# Survey drone for mapping crews

## Who needs it and why
Our crews map quarries, building sites and farmland, and we build our own field equipment. They need a battery-electric multirotor that flies a planned grid with a downward camera, travels in a small van and can be mended on site.

## Goals
- Payload 1.2 kg, camera included.
- Hover for 0.4 hours with that payload.
- Land under control after losing any one motor or that motor's supply.
- Image positions to 3 cm with satellite corrections.

## Limits
- Take-off mass at most 12 kg.
- At most 2.0 m over the propeller tips, to suit our landing pads.
- Stows by hand, without tools and with propellers on, standing on its own gear in a van bay of 1.1 x 1.1 m and 0.95 m high.
- Nothing that moves for stowing may drop when released.
- No lasting bend from a level 3 g landing, or from its whole weight on one corner.
- Works in dust and light rain.
- One visible action cuts all power.
- Parts that touch the ground are renewed singly with hand tools.

## Camera it must carry
- Full frame, 35 mm lens, 850 g, 12 V, 6 W, with a trigger input.
- Body 100 x 72 x 44 mm; lens 68 mm across and 62 mm long, facing down.
- Four M3 threads in the top, 6 mm deep, on 60 x 40 mm.

## Volume, cost and making
- 50 a year.
- Build cost at most USD 7,000 without the camera.
- Our general workshop does machining, sheet metal, welding, woodwork, plastics, rubber and printing. Suppliers cover castings, forgings, extrusions, gears, springs, heat treatment, coatings, composites and electronics. We do not lay up or cut carbon composite ourselves.

## Design

**1. What the brief means in newtons**

I budget 11.9 kg at take-off, or 117 N, and check the landing gear at the 12 kg limit, 118 N. A 3 g landing then puts 3 x 118 / 2 = 177 N on each of two skids. Losing one motor must leave lift at every corner.

**2. Eight rotors on four arms**

- Four single rotors are cheapest, but losing one leaves a corner without lift.
- Eight rotors in a flat ring, within 2.0 m and with 30 mm gaps, could be 530 mm across. Their discs total 1.76 m², so they would hover on less power. They also need eight arms, folds and locks, and those milled joints are what the cost aim can least bear.
- I put two 635 mm propellers back to back on each of four arms, 1.27 m² in plan. With the axes 550 mm from the centre, the span is 2 x (550 + 317.5) = 1,735 mm.

A pair gives 65 N, so all give 260 N, 2.2 times the weight. If one motor stops, its partner's half share is 32.5 N against 29.2 N needed.

**3. Motors and battery for 0.4 hours**

- Ideal hover power is 117^1.5 / √(2 x 1.225 x 1.27) = 717 W. At an assumed overall efficiency of 44 to 45% that is about 1.61 kW.
- In 0.4 h this takes 644 Wh. One 12-cell pack holds 44.4 V x 16 Ah = 710 Wh. A 12.5 Ah pack holds 555 Wh and saves 0.6 kg, but would last only about 20 of the 24 minutes asked. A second pack adds 2.75 kg and breaks the 12 kg limit.
- The motors are direct-drive outrunners of 85 rpm/V. Their 1.2 N m peak needs 1.2 / 0.112 = 11 A, within the 20 A controllers.
- Hover speed is 3,000 x √(117/260) = 2,010 rpm. Scaled from the peak, each motor gives 1.2 x 117 / 260 = 0.54 N m. If it turned its whole 201 W into work at 85%, that would be 201 x 0.85 / 211 = 0.81 N m, just above its rated 0.8.

**4. Arms that thrust holds open**

Arms swinging fore and aft on vertical pins would measure about 1.07 m over the pods alone, nearly the whole bay, and thrust would bend the hinge. I fold them downward. Thrust makes 65 N x 0.364 m = 24 N m about a pin below the tube, and presses a land on the arm's tongue against its root. The land lies 19 to 27 mm above the pin, so it takes at most 24 / 0.019 = 1.25 kN.

A sprung lock pin only stops the arm from falling. The arm's weight makes about 3.6 N m. At 3 g that is 10.8 / 0.025 = 430 N on a 5.94 mm pin, or 16 MPa.

The tube is stock carbon, 25 mm across. At the outer sleeve bolt it carries 65 x 0.331 = 21.5 N m, about 27 MPa after the holes. Stiffness sets its 3 mm wall: it is 2.3 times as stiff as a 1 mm wall. I estimate the first frame modes at 36 and 42 Hz, above the 33.5 Hz of hover.

**5. An unlocked arm that stays put**

Ten nested disc springs clamp the tongue with 6 kN between two bronze washers. Two faces at a mean radius of 4.2 mm give 2 x 6,000 x 0.0042 x 0.15 = 7.6 N m when wet, twice the arm's 3.6. Five springs would hold 3.8, only 5% more than the arm needs. Lifting a wet arm takes (7.6 + 3.6) / 0.364 = 31 N at its pod. Dry, at an assumed friction of 0.3, the clamp holds 15.1 N m and lifting takes (15.1 + 3.6) / 0.364 = 51 N, so the other hand must steady the body.

The clamp puts 6,000 / 20 = 300 MPa on the hardened pin's M6 thread, and 6,000 / 42 = 143 MPa on the washers and the cheek. One wet face tries to turn the pin with 3.8 N m. Once half the flat on its head has bedded in, it presses on its ledge at a mean 2.1 mm off the axis, with 3.8 / 0.0021 = 1.8 kN or 360 MPa. Cheek and ledge are 7075, which yields at about 500. A dry face doubles the ledge's load to 720 MPa, less what the nut's friction on the springs holds back, so the ledge may be crushed. Unless that friction takes a third of it, the ledge must be cut deeper.

**6. Legs long enough to stand folded**

At 70 degrees a pod's centre is 446 - 13 - 338 = 95 mm above the ground. That sets the leg length. The upper blades are turned square to their arms and the lower ones to 92 or 100 degrees, so that they pass each other. The lowest tip clears the ground by about 18 mm. The stowed square is 2 x (379 + 317.5) / √2, about 990 mm with the blades' width.

The legs splay by 20 degrees. A 3 g landing bends a leg at its socket's mouth with 177 N x 0.133 m = 23.5 N m. On a 25 x 1 mm carbon tube that is 54 MPa. Cross bolts hold legs and skids, and the rubber feet push on.

Seen even from the back of the lens, the landing gear lies at least 33 degrees off its axis. The picture's half-diagonal is 32 degrees.

**7. A body of two flat plates**

A moulded shell needs tooling that 50 a year will not repay. Two 2 mm plates, 36 mm apart, carry the arm roots, leg blocks and spacers between them. We do not cut carbon, so they are aluminium. I choose 6061-T6 over 7075-T6 because steel clinch nuts press into the softer sheet. Printed nylon walls close the sides without screws.

**8. A quiet camera and autopilot**

- Four camera dampers of 1.5 N/mm under 0.88 kg give √(6,000 / 0.88) / 2π = 13 Hz.
- Four softer balls put the autopilot at about 17 Hz.

Both lie well below the 33.5 Hz of hover.

**9. One fault, one motor**

Each motor has its own 15 A fuse, outlet and sheathed loom. The autopilot has two separate 5 V supplies, and the camera has its own 12 V converter. Pulling the yellow battery plug cuts all power. A cell alarm on the pack's balance lead would stay live, so it travels in the box: the crew reads the cells with it before each flight and takes it off again. The balance plug is then capped and tucked back into the pack's sleeve. In flight the autopilot watches the voltage of the whole pack and lands when it is low.

A fold draws up to 13 mm x 1.22 rad = 16 mm of loom through the root. Bends in the body supply it, and a rubber grip holds the looms in the tube. A rubber seal closes the deck round the battery socket.

**10. A clear view of the sky**

The main satellite antenna stands on a mast, its base 284 mm above the deck and well over the battery. A second sits on a short tail stalk. In plan they are only 64 mm apart, too close for a useful heading, so that comes from the compass in the nose receiver.

**Making**

- Laser: plates, motor plates, washers, film strips, rubber pads and seals. The hatch is also bent.
- Milling: arm roots and sleeves in 7075; pods, collars, leg sockets and tees in 6061.
- Turning: hinge and lock pins in 420 stainless, hardened and ground; knobs and hub caps.
- Sawn stock: spacers, leg blocks, mast post and angles.
- Nylon powder printing: walls, belly housing and antenna seats, which need no tools.
- Rubber moulding: feet.
- Routing: the laminate plates that carry autopilot and camera.
- Bought: carbon tubes cut and drilled, motors, propellers, controllers, battery, avionics, dampers, disc springs, fasteners.

**Assembly and service**

1. Press clinch nuts into the anodised plates. Dowel and screw the arm roots to the bottom plate, and set the leg blocks on it by their dowels; the legs' screws will hold them.
2. Add spacers, legs, dampers, autopilot, radios, camera and boards.
3. Build each arm up to its motors, pin it into its root, tighten the disc springs to 7.1 mm and plug in its looms.
4. Drop the walls over their spacers and leg blocks. Fit the deck and mast, and feed the antenna leads down.
5. Plug these in through the hatchway and close it.
6. Check each motor's direction on a bench supply, then fit propellers and battery.

The hatch under the battery lies over the autopilot and the inner four arm plugs; the outer four are reached sideways under the deck.

**Check against the brief**

- Payload 1.2 kg: met; thrust is 2.2 times the weight even at 12 kg.
- Hover 0.4 h: to be tested. At 11.9 kg it takes 1.61 kW x 0.4 h = 644 Wh, 91% of the pack's 710. The motors' upper bound of 0.81 N m passes their rated 0.8, so a hover at full weight must prove both the time and the motors' heat. The 66 Wh left must cover landing and ageing; if not, it needs denser cells.
- Loss of a motor: to be tested. The partner needs at least 1.2 x 29.2 / 32.5 = 1.08 N m, above its rating, so the pilot must land at once. At the 0.81 N m bound it would need 1.62, beyond its 1.2 peak, so a thrust stand must first show whether larger motors are needed. Battery, main plug and distribution board remain single.
- Positions to 3 cm: to be tested. The antenna's offset, 182 mm behind the lens, must be corrected for heading and tilt, and the shutter's delay measured.
- Mass: to be weighed. I estimate about 11.9 kg with the full payload, under 1% below the limit.
- Span: met, 1.735 m.
- Stowing: met, 0.99 x 0.99 x 0.82 m. The blades must first be set by hand, and only the motors' magnets hold them there. They need ties for the drive, which aren't in the model yet.
- No dropping: to be tested, both wet and with worn washers, which slacken the springs. By estimate the clamp holds 7.6 N m against 3.6. Wear of 0.1 mm takes about half of that, so the nut must be reset in service. Repeated dry folding must also show that the ledge still keeps the hinge pin from turning.
- Landings: to be tested. I estimate 72 MPa in the plates at 3 g and 103 MPa on one corner, against a yield of 240.
- Dust and rain: to be tested. The motors have only bearing shields and winding varnish. Hatch and walls lack gaskets, so the bare boards inside need a coating.
- One action cuts power: met; the yellow plug is the only way out of the pack, since the cell alarm is used on the ground alone.
- Ground parts renewed singly: met; only the four feet touch it, and they pull off.
- Mending on site: four screws free a motor with its plate; changing an arm is still to be tried.
- Camera fit, supply and trigger: met; at 32 degrees the view is 31 + 10 x 0.62 = 37 mm off the axis at the belly's mouth, whose radius is 39.
- 50 a year: not shown. Only the foot needs a mould, but milling 200 each of arm roots, sleeves and pods must be timed.
- USD 7,000: not costed. Four arms instead of eight, flat plates, stock tubes and printed covers serve it.

Three more weak spots: all motors at peak draw 89 A through a 90 A plug; a single weak cell goes unseen in flight; and hover lies only 7% below the frame's first mode, while a hard climb takes the rotors through both modes. A tap test must confirm those. If it does, or finds them nearer to hover, the arms must be stiffened.

design.py (build123d, millimetres) builds the pieces and their assembly, and ends with product, the parts list, where each made piece names the folder of its shop programs. Its other words: bodies: what moves as one, the first standing still; joins: how the copies of a body hold; joints: a tree, each at 0 in the pose drawn; stops: copies that meet at the end of a range; springs: their two ends; cables: drawn only; order: each copy with the way it comes from, and how far; show: about six seconds of the product at work; yearly: how many are made in a year; spec: the ratings, loads, sizes and flows of such a product; drives: what moves each axis; tools: tool points with their payload; balances: it walks, flies, swims or balances. Part 1 of 3:

FILE: design.py
"""Coaxial X8 survey multirotor: four folding tube arms, eight direct-drive rotors, a plate body on two skids."""

from math import atan2, cos, degrees, radians, sin, tan

from build123d import *


# x runs from the nose to the tail. An arm's own x runs outward along its tube, from the middle of the body.

# ---- Layout
ARM_Z = 446  # plane of the arm tubes
ROTOR_R = 550  # body centre to rotor axis
ARM_ANGLES = {"front left": 225, "rear left": 315, "rear right": 45, "front right": 135}
BLADE_ANGLES = [(53, 56), (316, 303), (76, 71), (126, 105)]
UPPER_HANDS = [-1, 1, -1, 1]  # 1: anticlockwise from above; the lower rotor turns the other way
M3, M3_CLEAR, M3_CLOSE, M3_DEPTH = 3, 3.4, 3.2, 8
DOWEL_D, DOWEL_TIGHT, DOWEL_SLIP = 3, 2.98, 3.05  # ISO 2338 m6, and its two reamed holes
CLINCH_HOLE, CLINCH_D, CLINCH_HIGH, CLINCH_SHANK = 4.2, 6.3, 1.5, 0.9  # self-clinching nut M3
LEAD_IN = 0.5

# ---- Body
PLATE = 2
GAP = 36  # between the plates
FLOOR_Z, ROOF_Z = ARM_Z - GAP / 2, ARM_Z + GAP / 2
BELLY_Z, DECK_Z = FLOOR_Z - PLATE, ROOF_Z + PLATE
NOSE_X, TAIL_X, SIDE_Y = -203, 235, 126
HULL = [(NOSE_X, 40), (-124.5, 99), (-98, SIDE_Y), (101, SIDE_Y), (TAIL_X, 43)]  # right half
HULL_R = 8
EAR_END, EAR_WIDE, EAR_R = 179, 42, 2
WALL, WALL_INSET, WALL_PLAY = 2, 0.5, 0.3
SEAM_WIDE, SEAM_DEEP, SEAM_X = 3, 0.8, 49
TAIL_SEAMS = [(175, 80), (181, 76.5)]
BUMPER, BUMPER_WIDE, BUMPER_DROP = 2, 76, 7
SPACER_FLATS, EYE_BORE, EYE_R, EYE_HIGH, EYE_WALL = 5.5, 7, 6.5, 5, 2.5
LEG_SCREW_X, LEG_SCREW_Y = 48, (94, 118)
LEG_HOLES = [(i * LEG_SCREW_X, j * y) for j in (1, -1) for i in (1, -1) for y in LEG_SCREW_Y]
LEG_BLOCK, LEG_BLOCKS = (8, 32), [(i * LEG_SCREW_X, j * sum(LEG_SCREW_Y) / 2) for j in (1, -1) for i in (1, -1)]
LEG_DOWEL, LEG_DOWEL_IN, LEG_DOWEL_HOLE = 12, 5.5, 6
END_SPACERS = [(x, j * y) for x, y in [(-195, 30), (-155, 66), (176, 70), (227, 32)] for j in (1, -1)]
STRIP = 0.5
SIDE_STRIP = [(-113, -64), (-113, -101), (-1, -106), (1, -90), (6, -90), (5, -106), (112, -111), (112, -88), (82, -85), (72, -64)]
NOSE_STRIP = [(-175, -34), (-113, -101), (-113, -64), (-157, -17)]
TAIL_STRIP = [(123, -90), (216, -33), (203, -16), (111, -71)]

# ---- Arm root and fold
ROOT_IN, ROOT_FACE, ROOT_END, ROOT_WIDE = 148, 180, 193, 40
ROOT_SCREWS = [(x, y) for x in (152.5, 174.5) for y in (15.5, -15.5)]
ROOT_POCKET_X, ROOT_POCKET = 163.5, (22, 22, 5.5)
ROOT_DOWELS, ROOT_DOWEL = [(ROOT_POCKET_X, y) for _, y in ROOT_SCREWS[:2]], 6
WINDOW, WINDOW_Z, WINDOW_DEEP = (13.5, 11, 3.2), 7.5, 7
FORK_HIGH, HOOD_UNDER, FORK_PLAY, FORK_R = GAP + 2 * PLATE, 15, 0.2, 4.2
PIVOT_X, PIVOT_Z, PIVOT_D, SHOULDER_BORE, KNUCKLE_R = 186, -13, 6, 10, 7
TONGUE_UNDER, TONGUE_CHAMFER, HEEL_R, HEEL_RELIEF, HEEL_LAND_Z, HEEL_MOUTH = 21, 3, 6.5, 0.3, (2, 6), 1
FOLD = 70  # as far as all four arms go while the aircraft stands on its skids with its propellers on
PARKED = {"upper": (90, 90, 90, 90), "lower": (100, 92, 100, 92)}  # blades to their arms for folding: the lower ones pass over and under their neighbours
WASHER_D, WASHER_BORE, WASHER_T, WASHER_SEAT, WASHER_SUNK = 10, 6.8, 1, 10.3, 0.5
DISC_D, DISC_BORE, DISC_T, DISC_CONE, DISCS = 12.5, 6.2, 0.7, 0.1, 10  # DIN 2093 A 12.5, pressed down from a cone of 0.3
PIN_PLAY_D, PIN_SHANK, PIN_THREAD, PIN_PITCH, PIN_FILLET = 0.04, 51, 12.5, 1, 0.4
PIN_HEAD, PIN_HEAD_H, PIN_HEAD_GAP, LEDGE_X, LEDGE_DEEP, LEDGE_R, LEDGE_PLAY = 13, 2.5, 0.3, 178, 1.5, 3.2, 0.1  # a flat on the head lies against a ledge
STEADY_AT, STEADY_LONG, STEADY_GAP = (187, 9.5), 6, 0.1  # a set screw beside the top of the tongue
CABLE_BORE, BUSH_WALL, BUSH_GRIP, ROOT_BUSH, LEAD_BUSH = 16, 1, 0.1, 32, 4.5
LOOM_D, LANE_Y, GRIP_THICK, GRIP_SQUEEZE, GRIP_SLIT = 4.5, 4.5, 6, 1, 0.8
# The lock is a sprung pin, captive in a turret on the root's hood; its knob is a cap over the turret.
LOCK_X, TURRET_D, TURRET_TOP, TURRET_CAP = 186.5, 8.5, 29, 1
KNOB_D, KNOB_BORE, KNOB_SKIRT, KNOB_CROWN = 11, 9, 8.5, 5
LOCK_BORE, LOCK_PIN_D, LOCK_PIN_LONG, LOCK_ENGAGED, LOCK_TRAVEL = 6, 5.94, 9, 3.5, 4.5
STEM_D, STEM_HOLE, STEM_RELIEF_D, STEM_RELIEF = 3.8, 4, 2.3, 1.5
LOCK_HOLE, LOCK_DEEP, LOCK_DRAIN = 6.2, 4, 2
SPRING_D, SPRING_WIRE, SPRING_COILS, SPRING_FREE, SPRING_BORE = 4.9, 0.4, 5, 13, 5.1  # 2.2 N home, 4.4 N pulled

# ---- Arm
TUBE_D, TUBE_WALL, SOCKET_D = 25, 1, 25.1
ARM_WALL = 3  # keeps the frame's first modes at 36 and 42 Hz, above the 33.5 Hz of the rotors in hover
SLEEVE_D, SLEEVE_FLATS, SLEEVE_TAPER, TONGUE_END, SLEEVE_END = 29, 28, (31, 29.2), 194, 231
TUBE_START, TUBE_LONG = 193, 300
SLEEVE_BOLTS, POD_BOLT = (203, 219), -93
LINER_D, LINER_WALL, LINER_LONG, LINER_HOLE = 4, 0.4, 27.5, 4.1  # a smooth sleeve round each cross bolt

# ---- Motor pod, about the rotor axis
POD_HIGH, POD_HALF, POD_CORNER, POD_CORNER_R, POD_NOSE = 31, 35.5, 31.5, 6, 10
NECK_HALF, NECK_END, NECK_R, NECK_BORE = 17, -78, 5.5, 22
POD_END, COLLAR_SEAT_D, COLLAR_SEAT_END, SLIT, SLIT_END = -112, 27.4, -103, 2, -101
POD_SOCKET_END = TUBE_START + TUBE_LONG - ROTOR_R
POD_ROOMS, POD_ROOM_R = [(46, 63), (64, 42)], 5.5
POD_SCREWS = [(i * 27.5, j * 27.5) for i in (1, -1) for j in (1, -1)]
FIN_PITCH, FIN_COUNT, FIN_GAP, FIN_DEEP, FIN_HALF, FIN_RUN_OUT = 5, 5, 2.5, 1.5, 16, 10
LAMP, LAMP_SPIGOT = (4, 16, 20), 8
MOTOR_PLATE, MOTOR_PLATE_END, MOTOR_PLATE_PROUD, SHAFT_HOLE = 2, -44, 0.5, 14
LEAD_X, LEAD_SLOT = -25.5, (14, 7)
COLLAR_D, COLLAR_BORE, COLLAR_WIDE, LUG_END, LUG_HALF, LUG_SCREW, LUG_R = 31, 27.45, 8, 23.5, 6, 19.5, 3.2
ESC = (34, 7, 20)
ESC_LOOM, ESC_PHASES, ESC_LAMP = (-5, 3), (10, 7.3), (10, -1)  # its sockets, along and up

# ---- Motor 6210, from its mounting face
MOTOR_D, MOTOR_HIGH, MOTOR_SEAT, MOTOR_BOSS_D = 70, 30, 38, 28
MOTOR_CIRCLE, MOTOR_M, MOTOR_CLEAR, MOTOR_TAP = 32, 4, 4.5, 7
SKIRT, RING_FROM, RING_TO, RING_WALL = 6, 6.8, 24, 1.7
STATOR_D, STACK, STACK_Z, TEETH, MAGNETS, AIR_GAP, CARRIER_D = 62, 10, 11, 24, 28, 0.3, 24
SHAFT_D, BEARING_D, BEARING_WIDE, BEARING_Z, INNER_RING_D = 8, 16, 5, (3, 20), 10.6  # 688
KV, PEAK_RPM, RATED_NM, PEAK_NM = 85, 3000, 0.8, 1.2

# ---- Propeller 25 x 8.5
HUB_D, HUB_HIGH, PILOT_D, PROP_CIRCLE = 32, 8, 6, 20
CAP_D, CAP_HIGH = 27, 2.5
BLADE_ROOT, BLADE_TIP = 9.5, 317.5
BLADE = [  # at even steps from root to tip: leading edge, chord, thickness, pitch angle
    (12.5, 25, 7.4, 0), (14, 28, 7.4, 2), (14.5, 30, 7, 10), (15, 37, 6.4, 19), (16.5, 49, 5.8, 23), (18, 57, 5.5, 22.5),
    (19, 59, 5.2, 20.5), (19.5, 58.5, 4.9, 18.5), (19.5, 57, 4.7, 16.5), (19.5, 55.5, 4.4, 15), (19.5, 53.5, 4.2, 13.5), (19, 51.5, 4, 12.5),
    (18.5, 49, 3.7, 11.5), (18, 46.5, 3.5, 10.5), (17.5, 44, 3.3, 10), (17, 41.5, 3, 9.5), (16, 39, 2.8, 9), (15, 36, 2.6, 8.5),
    (14, 33, 2.4, 8), (13, 30.5, 2.2, 7.5), (11.5, 27.5, 1.9, 7.5), (8, 22.5, 1.6, 7), (-3, 10, 1, 7)]

# ---- Landing gear
SPLAY, SKID_Y, SKID_D, SKID_WALL, SKID_BORE, SKID_LONG, FOOT_D = 20, 252, 16, 1.5, 16.1, 520, 28
SKID_Z = FOOT_D / 2
LEG_Y = SKID_Y - (BELLY_Z - SKID_Z) * tan(radians(SPLAY))  # where a leg's axis meets the bottom plate
LEG_REACH = (BELLY_Z - SKID_Z) / cos(radians(SPLAY))
LEG_START, LEG_LONG, LEG_BOLT = 10, 418, 36  # down the leg's axis
BAR_LONG, BAR_Y, BAR_HIGH, BAR_R, SADDLE_LONG = 112, (88, 124), 12, 6, 36
BAR_POCKET_X, BAR_POCKET, BAR_POCKET_DEEP = 30, (22, 29, 4.2), 9
BOSS_D, BOSS_FLATS, BOSS_FROM, BOSS_TO = 31, 29, 19, 50
TEE_D, TEE_HIGH, TEE_BOLT, TEE_WAIST, TEE_WAIST_R = 30, 42, 33, 5.5, 5.2
TEE_HEEL, TEE_UNDER, TEE_HEEL_R = 21, 10, 8  # the heel stands 3.3 off the ground, and the skid sags 0.5 under the aircraft
TEE_FLOOR = LEG_REACH - LEG_START - LEG_LONG
PRINT_PLAY = 0.3
FOOT_LONG, FOOT_BODY_D, FOOT_END, FOOT_GRIP, FOOT_RIBS, FOOT_RIB = 38, 24, 5, 0.2, (9, 22), 6

# ---- Battery
BATTERY, BATTERY_X, BATTERY_R = (208, 92, 67), 3, 5
STRAP_X, STRAP_WIDE, STRAP_T = (-54, 56), 20, 1.5
BUCKLE, BUCKLE_BAR, BUCKLE_FROM_EDGE = (25, 13, 3), 2.5, 12
PAD, PAD_X = (24, 70, 3), [x + i * 25 for x in STRAP_X for i in (-1, 1)]
HATCH, HATCH_R, HATCH_OPENING = (206, 90), 6, (182, 70, 8)  # under the battery
HATCH_SCREWS = [(x, j * 40.5) for x in (-86, -26, 26, 86) for j in (1, -1)] + [(-97.5, 0), (97.5, 0)]
BAIL_WIDE, BAIL_HIGH, BAIL_WINDOW, BEND_R = 34, 12, (22, 7.5), 2
XT90_X, XT90, XT90_PITCH, XT90_SOCKET_HIGH, XT90_PLUG_HIGH = 143, (10.5, 21.5), 11, 22, 19  # Amass XT90
PLUG_GRIP, PLUG_WALL, PLUG_NOSE = 0.04, 0.6, 6
SEAL, SEAL_GRIP = (19, 32, 2), 0.8

# ---- Masts and aerials
MAST_X, MAST_D, MAST_LONG, MAST_SOCKET, MAST_DEEP = 182, 12, 230, 12.1, 24
COAX_D, COAX_HOLE = 1.8, 10  # RG178, and a way that its plugs pass
POST, POST_HIGH, POST_WINDOW, POST_WINDOW_Z = 25, 54, (17, 11, 3.2), 21
PINCH_X, PINCH_Z = 8.8, 44
ANGLE, ANGLE_T, ANGLE_WIDE, ANGLE_HOLE, ANGLE_Y = 15, 2, 10, 9.5, 7.5
MAST_COLLAR_D, MAST_COLLAR_HIGH = 17, 29
CUP_D, CUP_NECK_D, CUP_SOCKET, CUP_UNDER, CUP_FLOOR, CUP_TOP, CUP_SCREW_Z, CUP_SCREW_ANGLE = 33, 21, 16, 20, 24, 49, 28, -55
CUP_BOSS_D, CUP_BOSS_END, INSERT_D, INSERT_LONG = 8, 18, 4, 4
HELIX_D, HELIX_HIGH, HELIX_BASE, HELIX_SCREWS = 26, 68, 20, 10.5
CUP_WINDOW, JACK_THREAD, JACK_FLATS, JACK_HEX, JACK_D, JACK_LONG = 9, 5, 8, 2.5, 4.5, 10  # an SMA jack screws into each antenna's base
LEAN, STALK_START, STALK_LONG, STALK_SOCKET_D, STALK_GRIP = 18, 4, 60, 17, 14
NOSE_STALK_X, TAIL_STALK_X, STALK_FOOT, STALK_SCREW_Y = -188, 222, (22, 36, 3), 13
PUCK_D, PUCK_HIGH, PUCK_AHEAD, PUCK_SEAT_D, PUCK_SEAT_Z = 60, 18, 16, 50, (5, 8)
HELIX_AHEAD, HELIX_SEAT_D, HELIX_SEAT_Z = 4, 32, (3, 13)
WHIP_AT, WHIP_D, WHIP_LONG = (143, 70), 10.5, 164
SMA_THREAD, SMA_PITCH, SMA_HOLE, SMA_REACH, SMA_NUT = 6.35, 0.706, 6.5, 11, 2  # SMA 1/4-36
RECEIVER, RECEIVER_FROM, WRAP_TO, TAPE, TAPE_SLOPE = (12, 18, 22), 52, 110, 0.4, 22
RECEIVER_HOLE_AT = (168, -52)

# ---- Belly
BELLY, BELLY_R, BELLY_WALL, DRUM_D, DRUM_HIGH, DRUM_MOUTH = (144, 90, 84), 14, 2, 92, 44, 78
BELLY_SCREWS, BELLY_EAR = [(i * 40, j * 51) for i in (1, -1) for j in (1, -1)], (14, 3)
DRUM_BOSS, DRUM_BOSS_R, DRUM_BOSS_ANGLE = (10, 22), 48, 230
CAMERA, LENS_D, LENS_LONG = (100, 72, 44), 68, 62
CAMERA_SCREWS = [(i * 30, j * 20) for i in (1, -1) for j in (1, -1)]
CAMERA_PORTS, CAMERA_PORT_Z = [(-CAMERA[0] / 2, y, 180) for y in (-6, 6)], -24  # 12 V, trigger
PAYLOAD_PLATE, PAYLOAD_DAMPERS, PAYLOAD_DROP = (134, 74, 10), [(i * 60, j * 27) for i in (1, -1) for j in (1, -1)], 12
CAMERA_SLOT_X, PAYLOAD_NOTCH, LUG_FROM = -64, (18, 24, 3), (53, 18)
# Hollow damping balls, as loaded: diameter, height between the plates, neck. They put the autopilot at 17 Hz and the camera at 13 Hz.
TRAY_BALL, PAYLOAD_BALL, BALL_LIP, BALL_WALL = (11, 10, 6), (14, 12, 8), 0.8, 1.2

# ---- Avionics
PILOT_X, AUTOPILOT, PILOT_PORT_Z = -8, (77, 45, 16), 6
TRAY, TRAY_DAMPERS, TRAY_WINDOW = (100, 56), [(i * 44, j * 22) for i in (1, -1) for j in (1, -1)], (50, 24)
PILOT_PORTS = {  # x, y, facing
    "5 V first": (-AUTOPILOT[0] / 2, 15, 180), "5 V second": (-AUTOPILOT[0] / 2, -15, 180), "trigger": (-AUTOPILOT[0] / 2, 5, 180),
    "receiver": (AUTOPILOT[0] / 2, 5, 0), "button": (AUTOPILOT[0] / 2, 15, 0), "buzzer": (-24, AUTOPILOT[1] / 2, 90),
    "RTK": (-10, AUTOPILOT[1] / 2, 90), "telemetry": (-10, -AUTOPILOT[1] / 2, 270), "puck": (-AUTOPILOT[0] / 2, -5, 180)}
PILOT_MOTOR_PORT, USB_PORT, CARD_SLOT = (AUTOPILOT[0] / 2, -9, 0), (3.4, 9, 7), (1.6, 12, 12)
BOARD_POST, BOARD_HOLE, BOARD_R = 20, 3.2, 3
PDB, PDB_X, OUTLET_PITCH = (76, 118, 2), 114, 14.4
PDB_HOLES = [(x, j * y) for x, y in ((-4, 45), (32, 21)) for j in (1, -1)]
PDB_OUTLETS = [(-PDB[0] / 2, (k - 3.5) * OUTLET_PITCH, 180) for k in range(8)]  # x, y, facing
PDB_LEADS = [(18, j * PDB[1] / 2, 90 * j) for j in (1, -1)]  # to the regulators, to the autopilot
REGULATOR, REGULATOR_X = (66, 90, 1.6), -116
REGULATOR_HOLES = [(i * 28, j * 40) for i in (1, -1) for j in (1, -1)]
REGULATOR_INLET, REGULATOR_OUTLETS = (-10, REGULATOR[1] / 2, 90), [(REGULATOR[0] / 2, y, 0) for y in (23, 0, -23)]  # 5 V, 12 V, 5 V
XT30, XT30_PLUG, XT30_PINS, XT30_SIGNAL_PINS = (10, 13.6, 5.2), 14, (4.6, -0.4), (-3.6, -5.8)  # Amass XT30PW (2+2)
MR30, MR30_PLUG, MR30_PITCH = (5.2, 11.5), 12, 3.5  # Amass MR30
GH_HIGH, GH_PITCH, GH_WALLS, GH_IN, GH_OUT = 4.2, 1.25, 1.25, 4, 3  # JST GH
LAMP_WAYS, PORT_WAYS = 2, 6
MMCX_D, MMCX_GRIP, MMCX_IN, MMCX_BODY, MMCX_OUT = 2.4, 0.01, 3, 4, 8
XH_DEEP, XH_HIGH, XH_PITCH, XH_WALLS = 11.5, 6, 2.5, 2.4  # JST XH
LINK_WAYS, CAMERA_WAYS, AVIONICS_WAYS, SENSE_WAYS = 6, 3, 4, 12  # each voltage has its own size of plug
XT30_BEHIND, XT30_HOLE, XT90_HOLE, PIN_PLAY, PIN_LONG = 8, 1.9, 4.8, 0.3, 3  # their solder pins
RADIO, RADIO_AT = (57, 30, 13), (0, -56)
RTK, RTK_AT = (50, 36, 11), (0, 56)
MODULE_PORT_Z, MODULE_COAX_Y = 5.5, (-7, 7)
BUZZER_D, BUZZER_HIGH, BUZZER_AT = 24, 9, (-164, 28)
BUTTON_Y, BUTTON_M, BUTTON_HOLE, BUTTON_TRAVEL = -14, 12, 12.2, 1.5

UP = (Align.CENTER, Align.CENTER, Align.MIN)
DOWN = (Align.CENTER, Align.CENTER, Align.MAX)
FLIP = Rot(180, 0, 0)
TO_X, TO_Y = Rot(0, 90, 0), Rot(-90, 0, 0)  # turn z into +x, into +y
FROM_X, FROM_Y = Rot(0, -90, 0), Rot(90, 0, 0)  # turn z into -x, into -y
ARM_TURNS = [Rot(0, 0, a) for a in ARM_ANGLES.values()]
ROOT_HOLES, ROOT_DOWEL_HOLES = ([tuple((turn * Pos(*at)).position)[:2] for turn in ARM_TURNS for at in pattern] for pattern in (ROOT_SCREWS, ROOT_DOWELS))
DOWEL_HOLES = ROOT_DOWEL_HOLES + LEG_BLOCKS
FRAME_HOLES = ROOT_HOLES + LEG_HOLES + END_SPACERS
LEG_BLOCK_HOLES = [(0, y - sum(LEG_SCREW_Y) / 2) for y in LEG_SCREW_Y]
POST_HOLES = [(PDB_X + x, y) for x, y in PDB_HOLES] + [(REGULATOR_X + x, y) for x, y in REGULATOR_HOLES]
ANGLE_HOLES = [(MAST_X + i * (POST / 2 + ANGLE_HOLE), j * ANGLE_Y) for i in (1, -1) for j in (1, -1)]
FLOOR_SCREWS = ROOT_HOLES + END_SPACERS + ANGLE_HOLES
STALK_HOLES = [(x, j * STALK_SCREW_Y) for x in (NOSE_STALK_X, TAIL_STALK_X) for j in (1, -1)]
COAX_HOLES = [(x, 0) for x in (NOSE_STALK_X, MAST_X, TAIL_STALK_X)]
WHIP_HOLES = [(WHIP_AT[0], j * WHIP_AT[1]) for j in (-1, 1)]
ARM_TUBE_HOLES = [x - TUBE_START for x in (*SLEEVE_BOLTS, ROTOR_R + POD_BOLT)]
LEG_TUBE_HOLES, SKID_TUBE_HOLES = [TEE_BOLT - TEE_FLOOR, LEG_START + LEG_LONG - LEG_BOLT], [SKID_LONG / 2]
HATCH_HOLES = [(BATTERY_X + x, y) for x, y in HATCH_SCREWS]
BALL_HOLES = [(PILOT_X + x, y) for x, y in TRAY_DAMPERS]
CHEEK_Y = SLEEVE_FLATS / 2 + WASHER_T - WASHER_SUNK  # the friction washers' outer faces
LEDGE_Z, PIN_SHOULDER = PIVOT_Z + SHOULDER_BORE / 2 + LEDGE_PLAY, ROOT_WIDE / 2 - LEDGE_DEEP + PIN_HEAD_GAP - CHEEK_Y
SPRING_FOOT = SLEEVE_FLATS / 2 - LOCK_ENGAGED + LOCK_PIN_LONG
SPRING_FITTED, STEM_LONG = TURRET_TOP - TURRET_CAP - SPRING_FOOT, TURRET_TOP - SPRING_FOOT
BAIL_Y, BATTERY_TOP = HATCH[1] / 2 + BEND_R + PLATE, PLATE + PAD[2] + BATTERY[2]  # the top from the deck


# ================================================================ Outlines

def hull_outline(inset=0):
    with BuildSketch() as hull:
        Polygon(*[(x, -y) for x, y in HULL], *HULL[::-1], align=None)
        fillet([v for v in hull.vertices() if v.X in (NOSE_X, TAIL_X)], HULL_R)
        if inset:
            offset(amount=-inset, kind=Kind.INTERSECTION)
    return hull.sketch


def plate_outline():
    with BuildSketch() as plate:
        add(hull_outline())
        with PolarLocations(EAR_END - EAR_WIDE / 2, 4, 45):
            Rectangle(EAR_WIDE, EAR_WIDE)
        fillet([v for v in plate.vertices() if NOSE_X + 2 * HULL_R < v.X < TAIL_X - 2 * HULL_R], EAR_R)
    return plate.sketch


def sleeve_section(d=SLEEVE_D, flats=SLEEVE_FLATS):
    """Round, with two flats on which the cross bolts and their nuts seat."""
    with BuildSketch() as section:
        Circle(d / 2)
        Rectangle(d + 1, flats, mode=Mode.INTERSECT)
    return section.sketch


def sleeve_facets():
    with BuildSketch() as section:
        Rectangle(SLEEVE_FLATS, SLEEVE_FLATS)
        Rectangle(SLEEVE_D, SLEEVE_D, rotation=45, mode=Mode.INTERSECT)
    return section.sketch


def tongue_profile():
    """From the side. The land at the top of its heel takes the thrust; folded, its sloping sole lies flat on the root."""
    slope, heel, top = radians(90 - FOLD), ROOT_FACE + HEEL_RELIEF, SLEEVE_FLATS / 2
    sole = PIVOT_Z - (PIVOT_X - ROOT_FACE) / cos(slope)  # under the pivot
    with BuildSketch() as side:
        Polygon((ROOT_FACE, top), (ROOT_FACE, HEEL_LAND_Z[1]), (heel, HEEL_LAND_Z[0]), (heel, sole + (PIVOT_X - heel) * tan(slope)),
                (PIVOT_X + (TONGUE_UNDER + sole) / tan(slope), -TONGUE_UNDER), (TONGUE_END, -TONGUE_UNDER), (TONGUE_END, top), align=None)
        fillet(side.vertices().filter_by_position(Axis.X, ROOT_FACE, PIVOT_X).sort_by(Axis.Y)[0], HEEL_R)
    return side.sketch


def root_profile():
    with BuildSketch() as side:
        with Locations((ROOT_FACE, 0)):
            Rectangle(ROOT_FACE - ROOT_IN, GAP, align=(Align.MAX, Align.CENTER))
            Rectangle(ROOT_END - ROOT_FACE, FORK_HIGH, align=(Align.MIN, Align.CENTER))
        fillet(side.vertices().group_by(Axis.X)[-1].sort_by(Axis.Y)[0], KNUCKLE_R)
    return side.sketch


def fork_section():
    """The hinge is drawn against one cheek; the play lies at the other."""
    with BuildSketch() as section:
        with Locations((FORK_PLAY / 2, HOOD_UNDER)):
            RectangleRounded(2 * CHEEK_Y + FORK_PLAY, 2 * GAP, FORK_R, align=(Align.CENTER, Align.MAX))
    return section.sketch


def ledge_outline():
    with BuildSketch() as ledge:
        with Locations((LEDGE_X, LEDGE_Z)):
            RectangleRounded(2 * PIN_HEAD, 2 * PIN_HEAD, LEDGE_R, align=(Align.MIN, Align.MAX))
    return ledge.sketch


def pod_outline(neck_end):
    c = POD_CORNER
    with BuildSketch() as pod:
        with BuildLine():
            Polyline((c, -c), (POD_HALF, -POD_NOSE), (POD_HALF, POD_NOSE), (c, c))
            ThreePointArc((c, c), (0, POD_HALF), (-c, c))
            Polyline((-c, c), (-POD_HALF, NECK_HALF), (neck_end, NECK_HALF), (neck_end, -NECK_HALF), (-POD_HALF, -NECK_HALF), (-c, -c))
            ThreePointArc((-c, -c), (0, -POD_HALF), (c, -c))
        make_face()
        fillet([v for v in pod.vertices() if abs(abs(v.Y) - c) < 0.01], POD_CORNER_R)
        fillet([v for v in pod.vertices() if abs(v.X + POD_HALF) < 0.01], NECK_R)
    return pod.sketch


def pod_room():
    with BuildSketch() as room:
        for size in POD_ROOMS:
            RectangleRounded(*size, POD_ROOM_R)
    return room.sketch


def fin_arc(side, out):
    """Three points on an arc that runs beside the pod's flank, so far outside it."""
    sag = POD_HALF - POD_CORNER
    flank = (POD_CORNER**2 + sag**2) / (2 * sag)
    return [(x, side * (POD_HALF - flank + ((flank + out) ** 2 - x * x) ** 0.5)) for x in (-FIN_HALF, 0, FIN_HALF)]


def collar_outline():
    with BuildSketch() as collar:
        Circle(COLLAR_D / 2)
        Rectangle(LUG_END, 2 * LUG_HALF, align=(Align.MIN, Align.CENTER))
        fillet([v for v in collar.vertices() if 0 < v.X < LUG_END - 1], LUG_R)
        fillet(collar.vertices().group_by(Axis.X)[-1], 1)
    return collar.sketch


def bar_outline():
    with BuildSketch() as bar:
        with Locations((0, sum(BAR_Y) / 2 - LEG_Y)):
            RectangleRounded(BAR_LONG, BAR_Y[1] - BAR_Y[0], BAR_R)
    return bar.sketch


def tee_profile():
    heel, r = TEE_HEEL / 2, TEE_D / 2 + 1
    half = [(heel, -TEE_UNDER), (heel, TEE_WAIST), (r, TEE_WAIST + r - heel), (r, TEE_HIGH)]
    with BuildSketch() as side:
        Polygon(*half, *[(-y, z) for y, z in half[::-1]], align=None)
        fillet(side.vertices().group_by(Axis.Y)[1], TEE_WAIST_R)
        fillet(side.vertices().group_by(Axis.Y)[0], TEE_HEEL_R)
    return side.sketch


def keyed_outline(long, wide):
    """Two corners are cut, so that a plug goes in one way only."""
    cut = min(long, wide)
    with BuildSketch() as outline:
        Rectangle(long, wide)
        chamfer(outline.vertices().group_by(Axis.Y)[0], cut / 4)
        fillet(outline.vertices().group_by(Axis.Y)[-1], cut / 10)
    return outline.sketch


def turned(points):
    """The half section of a round piece, as (radius, height)."""
    with BuildSketch(Plane.XZ) as half:
        Polygon(*points, align=None)
    return half.sketch


def along_x(x):
    return Plane.YZ.offset(x)


def facing(x, y, turn, z):
    """A port in the side of a case: z points out of it."""
    return Location((x, y, z), turn) * TO_X


# ================================================================ Body

def make_top_deck():
    with BuildPart() as deck:
        with BuildSketch():
            add(plate_outline())
            with Locations((XT90_X, 0)):
                RectangleRounded(XT90[0] + 2, XT90[1] + 2, 2, mode=Mode.SUBTRACT)
            with Locations((BATTERY_X, 0)):
                RectangleRounded(*HATCH_OPENING, mode=Mode.SUBTRACT)
        extrude(amount=PLATE)
        with Locations(*FRAME_HOLES, *ANGLE_HOLES, *STALK_HOLES):
            Hole(M3_CLEAR / 2)
        with Locations(*HATCH_HOLES):
            Hole(CLINCH_HOLE / 2)
        with Locations(*COAX_HOLES):
            Hole(COAX_HOLE / 2)
    return deck.part


def make_bottom_plate():
    with BuildPart() as plate:
        with BuildSketch():
            add(plate_outline())
            with Locations((CAMERA_SLOT_X, 0), RECEIVER_HOLE_AT):
                SlotOverall(*LEAD_SLOT, rotation=90, mode=Mode.SUBTRACT)
        extrude(amount=PLATE)
        with Locations(*FRAME_HOLES, *ANGLE_HOLES, *POST_HOLES):
            Hole(M3_CLEAR / 2)
        with Locations(*DOWEL_HOLES):
            Hole(DOWEL_SLIP / 2)
        with Locations(*BALL_HOLES):
            Hole(TRAY_BALL[2] / 2)
        with Locations(*BELLY_SCREWS):
            Hole(CLINCH_HOLE / 2)
        with Locations(*WHIP_HOLES, BUZZER_AT):
            Hole(SMA_HOLE / 2)
    return plate.part


def make_hatch():
    """Laps the deck's opening and carries its shear; four bails, bent up from it, take the battery straps."""
    with BuildPart() as hatch:
        with BuildSketch(*[along_x(x - BATTERY_X) for x in STRAP_X]):
            with Locations((0, BAIL_HIGH)):
                RectangleRounded(2 * BAIL_Y, 2 * BAIL_HIGH, BEND_R + PLATE)
                RectangleRounded(2 * (BAIL_Y - PLATE), 2 * (BAIL_HIGH - PLATE), BEND_R, mode=Mode.SUBTRACT)
                Rectangle(2 * BAIL_Y, BAIL_HIGH, align=(Align.CENTER, Align.MIN), mode=Mode.SUBTRACT)
        extrude(amount=BAIL_WIDE / 2, both=True)
        with Locations(*[(x - BATTERY_X, 0) for x in STRAP_X]):
            Box(BAIL_WINDOW[0], 2 * BAIL_Y, BAIL_WINDOW[1], align=UP, mode=Mode.SUBTRACT)
        with BuildSketch():
            RectangleRounded(*HATCH, HATCH_R)
        extrude(amount=PLATE)
        with Locations(*HATCH_SCREWS):
            Hole(M3_CLEAR / 2)
    return hatch.part


def wall_panel(pick, seams):
    """The stretch of wall between two arm roots, with an eye above and below round each spacer that stands by it."""
    with BuildSketch() as band:
        add(hull_outline(WALL_INSET))
        add(hull_outline(WALL_INSET + WALL), mode=Mode.SUBTRACT)
        with PolarLocations(ROOT_IN, 4, 45):
            Rectangle(2 * ROOT_WIDE, ROOT_WIDE + 2 * WALL_PLAY, mode=Mode.SUBTRACT)
    stretch = pick(band.faces())
    eyes = [p for p in END_SPACERS if stretch.distance_to((*p, 0)) < EYE_R]
    high = GAP - PRINT_PLAY
    with BuildPart() as wall:
        extrude(stretch, amount=high, dir=(0, 0, 1))
        if eyes:
            with Locations(*[(x, y, z) for x, y in eyes for z in (0, high - EYE_HIGH)]):
                Cylinder(EYE_R, EYE_HIGH, align=UP)
            with Locations(*eyes):
                Hole(EYE_BORE / 2)
        if seams:
            with BuildSketch():
                with Locations(*seams):
                    Circle(SEAM_WIDE / 2)
                add(hull_outline(WALL_INSET + SEAM_DEEP), mode=Mode.SUBTRACT)
            extrude(amount=high, mode=Mode.SUBTRACT)
    return wall.part


def make_side_wall():
    seams = [(i * SEAM_X, SIDE_Y - WALL_INSET) for i in (1, -1)]
    with BuildPart() as wall:
        add(wall_panel(lambda faces: faces.sort_by(Axis.Y)[-1], seams))
        with BuildSketch(Plane.XY, Plane.XY.offset(GAP - PRINT_PLAY - EYE_HIGH)):  # eyes round the leg blocks
            with Locations(*LEG_BLOCKS[:2]):
                RectangleRounded(*[side + 2 * EYE_WALL for side in LEG_BLOCK], EYE_WALL)
                Rectangle(*[side + 2 * WALL_PLAY for side in LEG_BLOCK], mode=Mode.SUBTRACT)
        extrude(amount=EYE_HIGH)
    return wall.part


def make_nose_wall():
    with BuildPart() as wall:
        add(wall_panel(lambda faces: faces.sort_by(Axis.X)[0], []))
    return wall.part


def make_tail_wall():
    seams = [(x, j * (y - WALL_INSET)) for x, y in TAIL_SEAMS for j in (1, -1)]
    with BuildPart() as wall:
        add(wall_panel(lambda faces: faces.sort_by(Axis.X)[-1], seams))
        with BuildSketch(Plane.XZ):  # a bumper that reaches below the bottom plate
            inner, lip, outer, top = TAIL_X - WALL, TAIL_X + WALL_PLAY, TAIL_X + BUMPER, GAP - PRINT_PLAY
            Polygon((inner, 0), (lip, 0), (lip, -BUMPER_DROP), (outer, -BUMPER_DROP), (outer, top), (inner, top), align=None)
        extrude(amount=BUMPER_WIDE / 2, both=True)
        with BuildSketch(along_x(TAIL_X)):
            with Locations((BUTTON_Y, GAP / 2)):
                Circle(BUTTON_HOLE / 2)
        extrude(amount=2 * WALL, both=True, mode=Mode.SUBTRACT)
    return wall.part


def make_spacer():
    with BuildPart() as spacer:
        with BuildSketch():
            RegularPolygon(SPACER_FLATS / 2, 6, major_radius=False)
        extrude(amount=GAP)
        with Locations(Pos(0, 0, GAP), Rot(180, 0, 0)):
            Hole(M3 / 2, M3_DEPTH)
    return spacer.part


def make_leg_block():
    """Carries a leg's bending into both plates."""
    with BuildPart() as block:
        Box(*LEG_BLOCK, GAP, align=UP)
        with Locations(*[end * Pos(*at) for end in (Pos(0, 0, GAP), Rot(180, 0, 0)) for at in LEG_BLOCK_HOLES]):
            Hole(M3 / 2, M3_DEPTH)
        with Locations(FLIP):
            CounterSinkHole(DOWEL_TIGHT / 2, DOWEL_D / 2 + LEAD_IN / 2, LEG_DOWEL_HOLE, 90)
    return block.part


def strip(outline):
    with BuildPart() as film:
        with BuildSketch() as face:
            Polygon(*outline, align=None)
            for p in FRAME_HOLES:
                if face.sketch.distance_to((*p, 0)) < M3 + 0.5:
                    with Locations(p):
                        Circle(M3 + 0.5, mode=Mode.SUBTRACT)  # round a screw head
        extrude(amount=STRIP, dir=(0, 0, 1))
    return film.part


def make_side_strip():
    return strip(SIDE_STRIP)


def make_nose_strip():
    return strip(NOSE_STRIP)


def make_tail_strip():
    return strip(TAIL_STRIP)


# ================================================================ Arms

def make_arm_root():
    with BuildPart() as root:
        with BuildSketch(Plane.XZ):
            add(root_profile())
        extrude(amount=ROOT_WIDE / 2, both=True)
        with Locations((LOCK_X, 0, FORK_HIGH / 2)):
            Cylinder(TURRET_D / 2, TURRET_TOP - FORK_HIGH / 2, align=UP)
        with BuildSketch(Plane.XZ.offset(-ROOT_WIDE / 2)):
            add(ledge_outline())
        extrude(amount=LEDGE_DEEP, mode=Mode.SUBTRACT)
        for bore, place in ((SHOULDER_BORE, Pos(PIVOT_X, ROOT_WIDE / 2 - LEDGE_DEEP, PIVOT_Z) * TO_Y), (PIVOT_D, Pos(PIVOT_X, -ROOT_WIDE / 2, PIVOT_Z) * FROM_Y)):
            with Locations(place):
                CounterSinkHole(bore / 2, bore / 2 + LEAD_IN / 2, ROOT_WIDE / 4, 90)
        with Locations(Pos(STEADY_AT[0], ROOT_WIDE / 2, STEADY_AT[1]) * TO_Y):
            Hole(M3 / 2, M3_DEPTH)
        with BuildSketch(along_x(ROOT_FACE)):
            add(fork_section())
        extrude(amount=ROOT_END - ROOT_FACE, mode=Mode.SUBTRACT)
        with BuildSketch(along_x(ROOT_IN)):
            Circle(CABLE_BORE / 2)
        extrude(amount=ROOT_FACE - ROOT_IN, mode=Mode.SUBTRACT)
        with BuildSketch():
            with Locations((ROOT_POCKET_X, 0)):
                RectangleRounded(*ROOT_POCKET)
        extrude(amount=GAP / 2, both=True, mode=Mode.SUBTRACT)
        with BuildSketch(Plane.XZ.offset(ROOT_WIDE / 2), Plane.XZ.offset(-ROOT_WIDE / 2)):
            with Locations((ROOT_POCKET_X, WINDOW_Z), (ROOT_POCKET_X, -WINDOW_Z)):
                RectangleRounded(*WINDOW)
        extrude(amount=WINDOW_DEEP, both=True, mode=Mode.SUBTRACT)
        with Locations(*[Rot(flip, 0, 0) * Pos(x, y, GAP / 2) for flip in (0, 180) for x, y in ROOT_SCREWS]):
            Hole(M3 / 2, M3_DEPTH)
        with Locations(*[Pos(x, y, -GAP / 2) * FLIP for x, y in ROOT_DOWELS]):
            CounterSinkHole(DOWEL_TIGHT / 2, DOWEL_D / 2 + LEAD_IN / 2, GAP / 2 - WINDOW_Z, 90)
        with Locations(Pos(LOCK_X, 0, HOOD_UNDER) * FLIP):  # the pin stops at the first step, and its spring seats on the second
            for bore, top in ((LOCK_BORE, SPRING_FOOT + LOCK_TRAVEL), (SPRING_BORE, TURRET_TOP - TURRET_CAP), (STEM_HOLE, TURRET_TOP)):
                Hole(bore / 2, top - HOOD_UNDER)
    return root.part


def bush(hole, long):
    """A rubber lining for a cable hole, whose flange bears on z = 0."""
    with BuildPart() as lining:
        for grow, amount in ((BUSH_GRIP, long), (1.5, -BUSH_WALL)):
            with BuildSketch():
                add(hole)
                offset(amount=grow)
            extrude(amount=amount)
        with BuildSketch():
            add(hole)
            offset(amount=-BUSH_WALL)
        extrude(amount=long, both=True, mode=Mode.SUBTRACT)
    return lining.part


def make_root_bush():
    return bush(Circle(CABLE_BORE / 2), ROOT_BUSH)


def make_lead_bush():
    return bush(SlotOverall(*LEAD_SLOT, rotation=90), LEAD_BUSH)


def make_deck_bush():
    return bush(Circle(COAX_HOLE / 2), PLATE)


def split_plug(d, lead, places):
    """A rubber disc that is slit to take its leads, and grips them once it is pushed into its bore."""
    with BuildPart() as plug:
        with BuildSketch():
            Circle((d + GRIP_SQUEEZE) / 2)
            with Locations(*places):
                Circle(lead / 2, mode=Mode.SUBTRACT)
                Rectangle(d, GRIP_SLIT, align=(Align.MIN, Align.CENTER), mode=Mode.SUBTRACT)
        extrude(amount=GRIP_THICK)
    return plug.part


def make_loom_grip():
    return split_plug(TUBE_D - 2 * ARM_WALL, LOOM_D, PolarLocations(LANE_Y, 2, 90).local_locations)


def make_lead_seal():
    return split_plug(COAX_HOLE, COAX_D, [(0, 0)])


def make_arm_sleeve():
    top = SLEEVE_FLATS / 2
    with BuildPart() as sleeve:
        with BuildSketch(along_x(TONGUE_END)):
            add(sleeve_facets())
        extrude(amount=SLEEVE_END - TONGUE_END)
        with Locations(along_x(TONGUE_END)):
            Cone(SLEEVE_TAPER[0] / 2, SLEEVE_TAPER[1] / 2, SLEEVE_END - TONGUE_END, align=UP, mode=Mode.INTERSECT)
        with BuildPart() as tongue:
            with BuildSketch(Plane.XZ):
                add(tongue_profile())
            extrude(amount=top, both=True)
            chamfer(tongue.edges().filter_by(Axis.X).group_by(Axis.Z)[-1], TONGUE_CHAMFER)
        with Locations(along_x(SLEEVE_END)):
            CounterSinkHole(SOCKET_D / 2, SOCKET_D / 2 + LEAD_IN, SLEEVE_END - TUBE_START, 90)
        with Locations(Pos(ROOT_FACE, 0, 0) * FROM_X):
            CounterSinkHole(CABLE_BORE / 2, CABLE_BORE / 2 + HEEL_MOUTH, None, 90)
        with Locations(Pos(PIVOT_X, top, PIVOT_Z) * TO_Y, Pos(PIVOT_X, -top, PIVOT_Z) * FROM_Y):
            CounterBoreHole(PIVOT_D / 2, WASHER_SEAT / 2, WASHER_SUNK, top)
        with Locations((LOCK_X, 0, top)):
            CounterSinkHole(LOCK_HOLE / 2, (LOCK_HOLE + LEAD_IN) / 2, LOCK_DEEP, 90)
            Hole(LOCK_DRAIN / 2, top)
        with Locations(*[(x, 0) for x in SLEEVE_BOLTS]):
            Hole(LINER_HOLE / 2)
    return sleeve.part


def make_hinge_pin():
    """Its shoulder, at z = 0, slides in one cheek and presses on the friction washer."""
    with BuildPart() as pin:
        Cylinder((SHOULDER_BORE - PIN_PLAY_D) / 2, PIN_SHOULDER, align=UP)
        Cylinder((PIVOT_D - PIN_PLAY_D) / 2, PIN_SHANK, align=DOWN)
        fillet(pin.edges().filter_by(GeomType.CIRCLE).filter_by_position(Axis.Z, 0, 0).sort_by(SortBy.RADIUS)[0], PIN_FILLET)
        with Locations((0, 0, -PIN_SHANK)):
            Cylinder(PIVOT_D / 2, PIN_THREAD, align=UP)  # M6
        with Locations((0, 0, PIN_SHOULDER)):
            Cylinder(PIN_HEAD / 2, PIN_HEAD_H, align=UP)
        ends = pin.edges().filter_by(GeomType.CIRCLE).sort_by(Axis.Z)
        chamfer([ends[0], ends[-1]], LEAD_IN)
        with Locations((0, -SHOULDER_BORE / 2, PIN_SHOULDER)):
            Box(PIN_HEAD, PIN_HEAD, PIN_HEAD_H, align=(Align.CENTER, Align.MAX, Align.MIN), mode=Mode.SUBTRACT)
    return pin.part


def make_friction_washer():
    return ring(WASHER_D, WASHER_BORE, WASHER_T)


def make_disc_spring():
    with BuildPart() as disc:
        revolve(turned([(DISC_D / 2, 0), (DISC_D / 2, DISC_T), (DISC_BORE / 2, DISC_T + DISC_CONE), (DISC_BORE / 2, DISC_CONE)]))
    return disc.part

def make_lock_pin():
    """From the shoulder on which its knob seats."""
    body, stem, thread, c = LOCK_PIN_D / 2, STEM_D / 2, M3 / 2, LEAD_IN
    tip = -STEM_LONG - LOCK_PIN_LONG
    with BuildPart() as pin:
        revolve(turned([
            (0, tip), (body - c, tip), (body, tip + c), (body, -STEM_LONG), (stem, -STEM_LONG), (stem, 0), (STEM_RELIEF_D / 2, 0), (STEM_RELIEF_D / 2, STEM_RELIEF),
            (thread, STEM_RELIEF), (thread, KNOB_CROWN - c), (thread - c, KNOB_CROWN), (0, KNOB_CROWN)]))
    return pin.part


def make_lock_knob():
    """From the ceiling of its skirt, which rests on the turret."""
    with BuildPart() as knob:
        with Locations((0, 0, -KNOB_SKIRT)):
            Cylinder(KNOB_D / 2, KNOB_SKIRT + KNOB_CROWN, align=UP)
        chamfer(knob.edges().sort_by(Axis.Z)[-1], LEAD_IN)
        Cylinder(KNOB_BORE / 2, KNOB_SKIRT, align=DOWN, mode=Mode.SUBTRACT)
        Hole(M3 / 2)
    return knob.part


def make_lock_spring():
    return ring(SPRING_D, SPRING_D - 2 * SPRING_WIRE, SPRING_FITTED)


def make_bolt_liner():
    return ring(LINER_D, LINER_D - 2 * LINER_WALL, LINER_LONG)


def tube(d, wall, long, holes=(), hole=M3_CLOSE):
    """Stock carbon tube along z, cut to length and cross-drilled along x by its supplier."""
    with BuildPart() as pipe:
        with BuildSketch():
            Circle(d / 2)
            Circle(d / 2 - wall, mode=Mode.SUBTRACT)
        extrude(amount=long)
        for z in holes:
            with Locations(Location((0, 0, z), (0, 90, 0))):
                Hole(hole / 2)
    return pipe.part


def make_arm_tube():
    return tube(TUBE_D, ARM_WALL, TUBE_LONG, ARM_TUBE_HOLES, LINER_HOLE)


def make_motor_pod():
    with BuildPart() as pod:
        with BuildSketch():
            add(pod_outline(NECK_END))
            add(pod_room(), mode=Mode.SUBTRACT)
        extrude(amount=POD_HIGH / 2, both=True)
        with BuildSketch(along_x(NECK_END)):
            add(sleeve_section())
        extrude(amount=COLLAR_SEAT_END - NECK_END)
        with BuildSketch(along_x(COLLAR_SEAT_END)):
            Circle(COLLAR_SEAT_D / 2)
        extrude(amount=POD_END - COLLAR_SEAT_END)
        with Locations(Location((POD_END, 0, 0), (0, -90, 0))):
            CounterSinkHole(SOCKET_D / 2, SOCKET_D / 2 + LEAD_IN, POD_SOCKET_END - POD_END, 90)
            Hole(NECK_BORE / 2, -POD_END)
        with BuildSketch():  # the slit under the collar
            with Locations(((POD_END - SLIT + SLIT_END) / 2, 0)):
                SlotCenterToCenter(SLIT_END - POD_END + SLIT, SLIT)
        extrude(amount=POD_HIGH, mode=Mode.SUBTRACT)
        with BuildSketch(*[Plane.XY.offset((k - FIN_COUNT // 2) * FIN_PITCH) for k in range(FIN_COUNT)]):  # cooling grooves
            for side in (1, -1):
                SlotArc(Edge.make_three_point_arc(*fin_arc(side, FIN_RUN_OUT - FIN_DEEP)), 2 * FIN_RUN_OUT)
        extrude(amount=FIN_GAP / 2, both=True, mode=Mode.SUBTRACT)
        with Locations(*[Rot(flip, 0, 0) * Pos(x, y, POD_HIGH / 2) for flip in (0, 180) for x, y in POD_SCREWS]):
            Hole(M3 / 2, M3_DEPTH)
        with Locations((POD_BOLT, 0)):
            Hole(LINER_HOLE / 2)
        with Locations(along_x(POD_HALF)):
            Hole((LAMP_SPIGOT + PRINT_PLAY) / 2, POD_HALF)
    return pod.part


def make_clamp_collar():
    with BuildPart() as collar:
        with BuildSketch():
            add(collar_outline())
            Circle(COLLAR_BORE / 2, mode=Mode.SUBTRACT)
        extrude(amount=COLLAR_WIDE)
        chamfer(collar.edges().filter_by(GeomType.CIRCLE).filter_by(lambda e: abs(e.radius - COLLAR_BORE / 2) < 0.01), 0.3)
        Box(LUG_END, SLIT, COLLAR_WIDE, align=(Align.MIN, Align.CENTER, Align.MIN), mode=Mode.SUBTRACT)
        with Locations(Location((LUG_SCREW, LUG_HALF, COLLAR_WIDE / 2), (-90, 0, 0))):
            Hole(M3_CLEAR / 2, LUG_HALF)
            Hole(M3 / 2, 2 * LUG_HALF)
    return collar.part


def make_motor_plate():
    with BuildPart() as plate:
        with BuildSketch():
            add(pod_outline(MOTOR_PLATE_END))
            offset(amount=MOTOR_PLATE_PROUD)
            Circle(SHAFT_HOLE / 2, mode=Mode.SUBTRACT)
            with Locations((LEAD_X, 0)):
                SlotOverall(*LEAD_SLOT, rotation=90, mode=Mode.SUBTRACT)
            with Locations(*POD_SCREWS):
                Circle(M3_CLEAR / 2, mode=Mode.SUBTRACT)
            with PolarLocations(MOTOR_CIRCLE / 2, 4, 45):
                Circle(MOTOR_CLEAR / 2, mode=Mode.SUBTRACT)
        extrude(amount=MOTOR_PLATE)
    return plate.part


def make_propeller_cap():
    with BuildPart() as cap:
        Cylinder(CAP_D / 2, CAP_HIGH, align=UP)
        chamfer(cap.edges().sort_by(Axis.Z)[-1], LEAD_IN)
        Hole((PILOT_D + PRINT_PLAY) / 2)
        with PolarLocations(PROP_CIRCLE / 2, 4, 45):
            Hole(M3_CLEAR / 2)
    return cap.part


def controller_sockets():
    """For the loom, the motor and the lamp."""
    return [Pos(x, -ESC[1] / 2, z) * FROM_Y * Rot(0, 0, turn) for (x, z), turn in ((ESC_LOOM, 0), (ESC_PHASES, 90), (ESC_LAMP, 90))]


def make_speed_controller():
    loom, phases, lamp = controller_sockets()
    with BuildPart() as esc:
        Box(*ESC)
        fillet(esc.edges().filter_by(Axis.Y), 1.5)
        add(loom * plug_nose(XT30[2], XT30[1]))
        add(phases * plug_nose(*MR30))
        add(lamp * signal_port(LAMP_WAYS), mode=Mode.SUBTRACT)
    return esc.part


def make_tip_lamp():
    with BuildPart() as lamp:
        Box(*LAMP, align=(Align.MIN, Align.CENTER, Align.CENTER))
        fillet(lamp.faces().sort_by(Axis.X)[-1].edges() + lamp.edges().filter_by(Axis.X), 2.5)
        Cylinder(LAMP_SPIGOT / 2, 6, rotation=(0, -90, 0), align=UP)
    return lamp.part


# ================================================================ Motor and propeller

def make_motor_base():
    r, seat, top = MOTOR_D / 2, BEARING_D / 2, BEARING_Z[1] + BEARING_WIDE
    low = BEARING_Z[0] + BEARING_WIDE
    with BuildPart() as base:
        revolve(turned([(seat, 0), (r - 1, 0), (r, 1), (r, SKIRT), (r - 1.5, SKIRT), (r - 1.5, 2), (19.5, 2), (19.5, 7.5), (14, 7.5), (14, STACK_Z),
                        (CARRIER_D / 2, STACK_Z), (CARRIER_D / 2, top), (seat, top), (seat, BEARING_Z[1]), (seat - 1, BEARING_Z[1]), (seat - 1, low), (seat, low)]))
        with Locations(Rot(180, 0, 0)):
            with PolarLocations(MOTOR_CIRCLE / 2, 4, 45):
                Hole(MOTOR_M / 2, MOTOR_TAP)
        with BuildSketch():
            with Locations((LEAD_X, 0)):
                SlotOverall(*LEAD_SLOT, rotation=90)
        extrude(amount=2, mode=Mode.SUBTRACT)
        with Locations((0, 0, 3.8)):
            with PolarLocations(r, 6, 30):
                Box(6, 14, 1.6, mode=Mode.SUBTRACT)  # cooling slots
    return base.part


def make_motor_stator():
    with BuildPart() as stator:
        with BuildSketch(Plane.XY.offset(STACK_Z)):
            Circle(19)
            with PolarLocations(24.5, TEETH):
                Rectangle(12, 2.4)
            with PolarLocations(STATOR_D / 2 - 0.9, TEETH):
                Rectangle(1.4, 6)  # pole shoes
            Circle(CARRIER_D / 2, mode=Mode.SUBTRACT)
        extrude(amount=STACK)
    return stator.part


def make_motor_winding():
    with BuildPart() as winding:
        with Locations((0, 0, STACK_Z + STACK / 2)):
            with PolarLocations(24.7, TEETH):
                Box(9, 4.8, STACK + 4)
                Box(9, 2.4, STACK, mode=Mode.SUBTRACT)
        revolve(turned([(21, STACK_Z - 3), (27, STACK_Z - 3), (27, STACK_Z - 1.5), (21, STACK_Z - 1.5)]))  # links between the coils
    return winding.part


def make_motor_magnet_ring():
    r = MOTOR_D / 2
    with BuildPart() as ring:
        revolve(turned([(r - RING_WALL, RING_FROM), (r, RING_FROM), (r, RING_TO - 0.4), (r - 0.4, RING_TO), (r - RING_WALL, RING_TO)]))
        with Locations((0, 0, STACK_Z + STACK / 2)):
            with PolarLocations(STATOR_D / 2 + AIR_GAP, MAGNETS):
                Box(2.4, 5.6, STACK, align=(Align.MIN, Align.CENTER, Align.CENTER))
    return ring.part


def make_motor_bell():
    r, boss, under = MOTOR_D / 2, MOTOR_BOSS_D / 2, BEARING_Z[1] + BEARING_WIDE
    with BuildPart() as bell:
        revolve(turned([(SHAFT_D / 2, under), (INNER_RING_D / 2, under), (INNER_RING_D / 2, under + 2), (boss, under + 2), (boss + 2, MOTOR_HIGH - 0.5),
                        (r - RING_WALL, MOTOR_HIGH - 2), (r - RING_WALL, RING_TO), (r - 0.4, RING_TO), (r, RING_TO + 0.4), (r, MOTOR_HIGH - 1.5), (r - 1.5, MOTOR_HIGH),
                        (boss + 4, MOTOR_HIGH + 1.5), (boss, MOTOR_HIGH + 5), (boss, MOTOR_SEAT), (SHAFT_D / 2, MOTOR_SEAT)]))
        with Locations((0, 0, MOTOR_SEAT)):
            with PolarLocations(PROP_CIRCLE / 2, 4, 45):
                Hole(M3 / 2, M3_DEPTH)
    return bell.part


def make_motor_shaft():
    """With its end screw under the lower bearing and the propeller's pilot."""
    r, pilot, top = SHAFT_D / 2, PILOT_D / 2 - 0.02, MOTOR_SEAT + HUB_HIGH + 2
    with BuildPart() as shaft:
        revolve(turned([(0, 0.6), (4, 0.6), (INNER_RING_D / 2, 1.8), (INNER_RING_D / 2, BEARING_Z[0]), (r, BEARING_Z[0]), (r, MOTOR_SEAT - 0.5),
                        (pilot, MOTOR_SEAT - 0.5), (pilot, top - LEAD_IN), (pilot - LEAD_IN, top), (0, top)]))
    return shaft.part


def ring(outer, inner, high):
    with BuildPart() as part:
        Cylinder(outer / 2, high, align=UP)
        Hole(inner / 2)
    return part.part


def make_motor_bearing_outer_ring():
    return ring(BEARING_D, INNER_RING_D + 0.1, BEARING_WIDE)


def make_motor_bearing_inner_ring():
    return ring(INNER_RING_D, SHAFT_D, BEARING_WIDE)


def blade_section(hand, radius, lead, chord, thick, pitch):
    """Oval at the hub, a cambered aerofoil further out."""
    foil = min(1, pitch / 20 if radius < 70 else 1)
    points = []
    for k in range(14):
        t = radians(k * 360 / 14)
        along = (1 - cos(t)) / 2
        y = lead - along * chord
        z = thick / 2 * sin(t) * (1 + foil * 0.55 * cos(t)) + foil * 0.04 * chord * sin(t) ** 2
        a = radians(pitch)
        points.append((radius, hand * (y * cos(a) - z * sin(a)), y * sin(a) + z * cos(a)))
    return Face(Wire(Edge.make_spline(points, periodic=True, parameters=list(range(15)))))


def propeller(hand):
    with BuildPart() as blade:
        step = (BLADE_TIP - BLADE_ROOT) / (len(BLADE) - 1)
        loft([blade_section(hand, BLADE_ROOT + k * step, *row) for k, row in enumerate(BLADE)])
    with BuildPart() as prop:
        Cylinder(HUB_D / 2, HUB_HIGH)
        with Locations(Rot(0, 0, 0), Rot(0, 0, 180)):
            add(blade.part)
        Hole(PILOT_D / 2)
        with PolarLocations(PROP_CIRCLE / 2, 4, 45):
            Hole(M3_CLOSE / 2)
    return prop.part


def make_anticlockwise_propeller():
    return propeller(1)


def make_clockwise_propeller():
    return propeller(-1)


# ================================================================ Landing gear

def down_the_leg(s):
    return (Rot(SPLAY, 0, 0) * Plane.XY.location * Pos(0, 0, -s))


def make_leg_socket():
    """Its top face lies on the bottom plate; y points outward."""
    with BuildPart() as socket:
        extrude(bar_outline(), amount=-BAR_HIGH)
        with BuildPart(mode=Mode.PRIVATE) as saddle:
            with Locations((0, sum(BAR_Y) / 2 - LEG_Y)):
                Box(SADDLE_LONG, BAR_Y[1] - BAR_Y[0], BOSS_TO, align=DOWN)
            split(bisect_by=Plane(down_the_leg(BOSS_FROM)), keep=Keep.TOP)
        add(saddle.part)
        with BuildSketch(Plane(down_the_leg(BOSS_FROM))):
            add(sleeve_section(BOSS_D, BOSS_FLATS), rotation=90)
        extrude(amount=BOSS_FROM - BOSS_TO)
        with Locations(down_the_leg(BOSS_TO) * Rot(180, 0, 0)):
            CounterSinkHole(SOCKET_D / 2, SOCKET_D / 2 + LEAD_IN, BOSS_TO - LEG_START, 90)
        with Locations(down_the_leg(LEG_BOLT) * Rot(0, 90, 0)):
            Hole(M3_CLOSE / 2)
        with BuildSketch():
            with Locations(*[(i * BAR_POCKET_X, sum(BAR_Y) / 2 - LEG_Y) for i in (1, -1)]):
                RectangleRounded(*BAR_POCKET)
        extrude(amount=-BAR_POCKET_DEEP, mode=Mode.SUBTRACT)
        with Locations(*[(i * LEG_SCREW_X, y - LEG_Y) for i in (1, -1) for y in LEG_SCREW_Y]):
            Hole(M3_CLEAR / 2)
        with Locations(*[(x, y - LEG_Y) for x, y in LEG_BLOCKS[:2]]):
            CounterSinkHole(DOWEL_SLIP / 2, DOWEL_D / 2 + LEAD_IN, None, 90)
    return socket.part


def make_leg_tube():
    return tube(TUBE_D, TUBE_WALL, LEG_LONG, LEG_TUBE_HOLES)
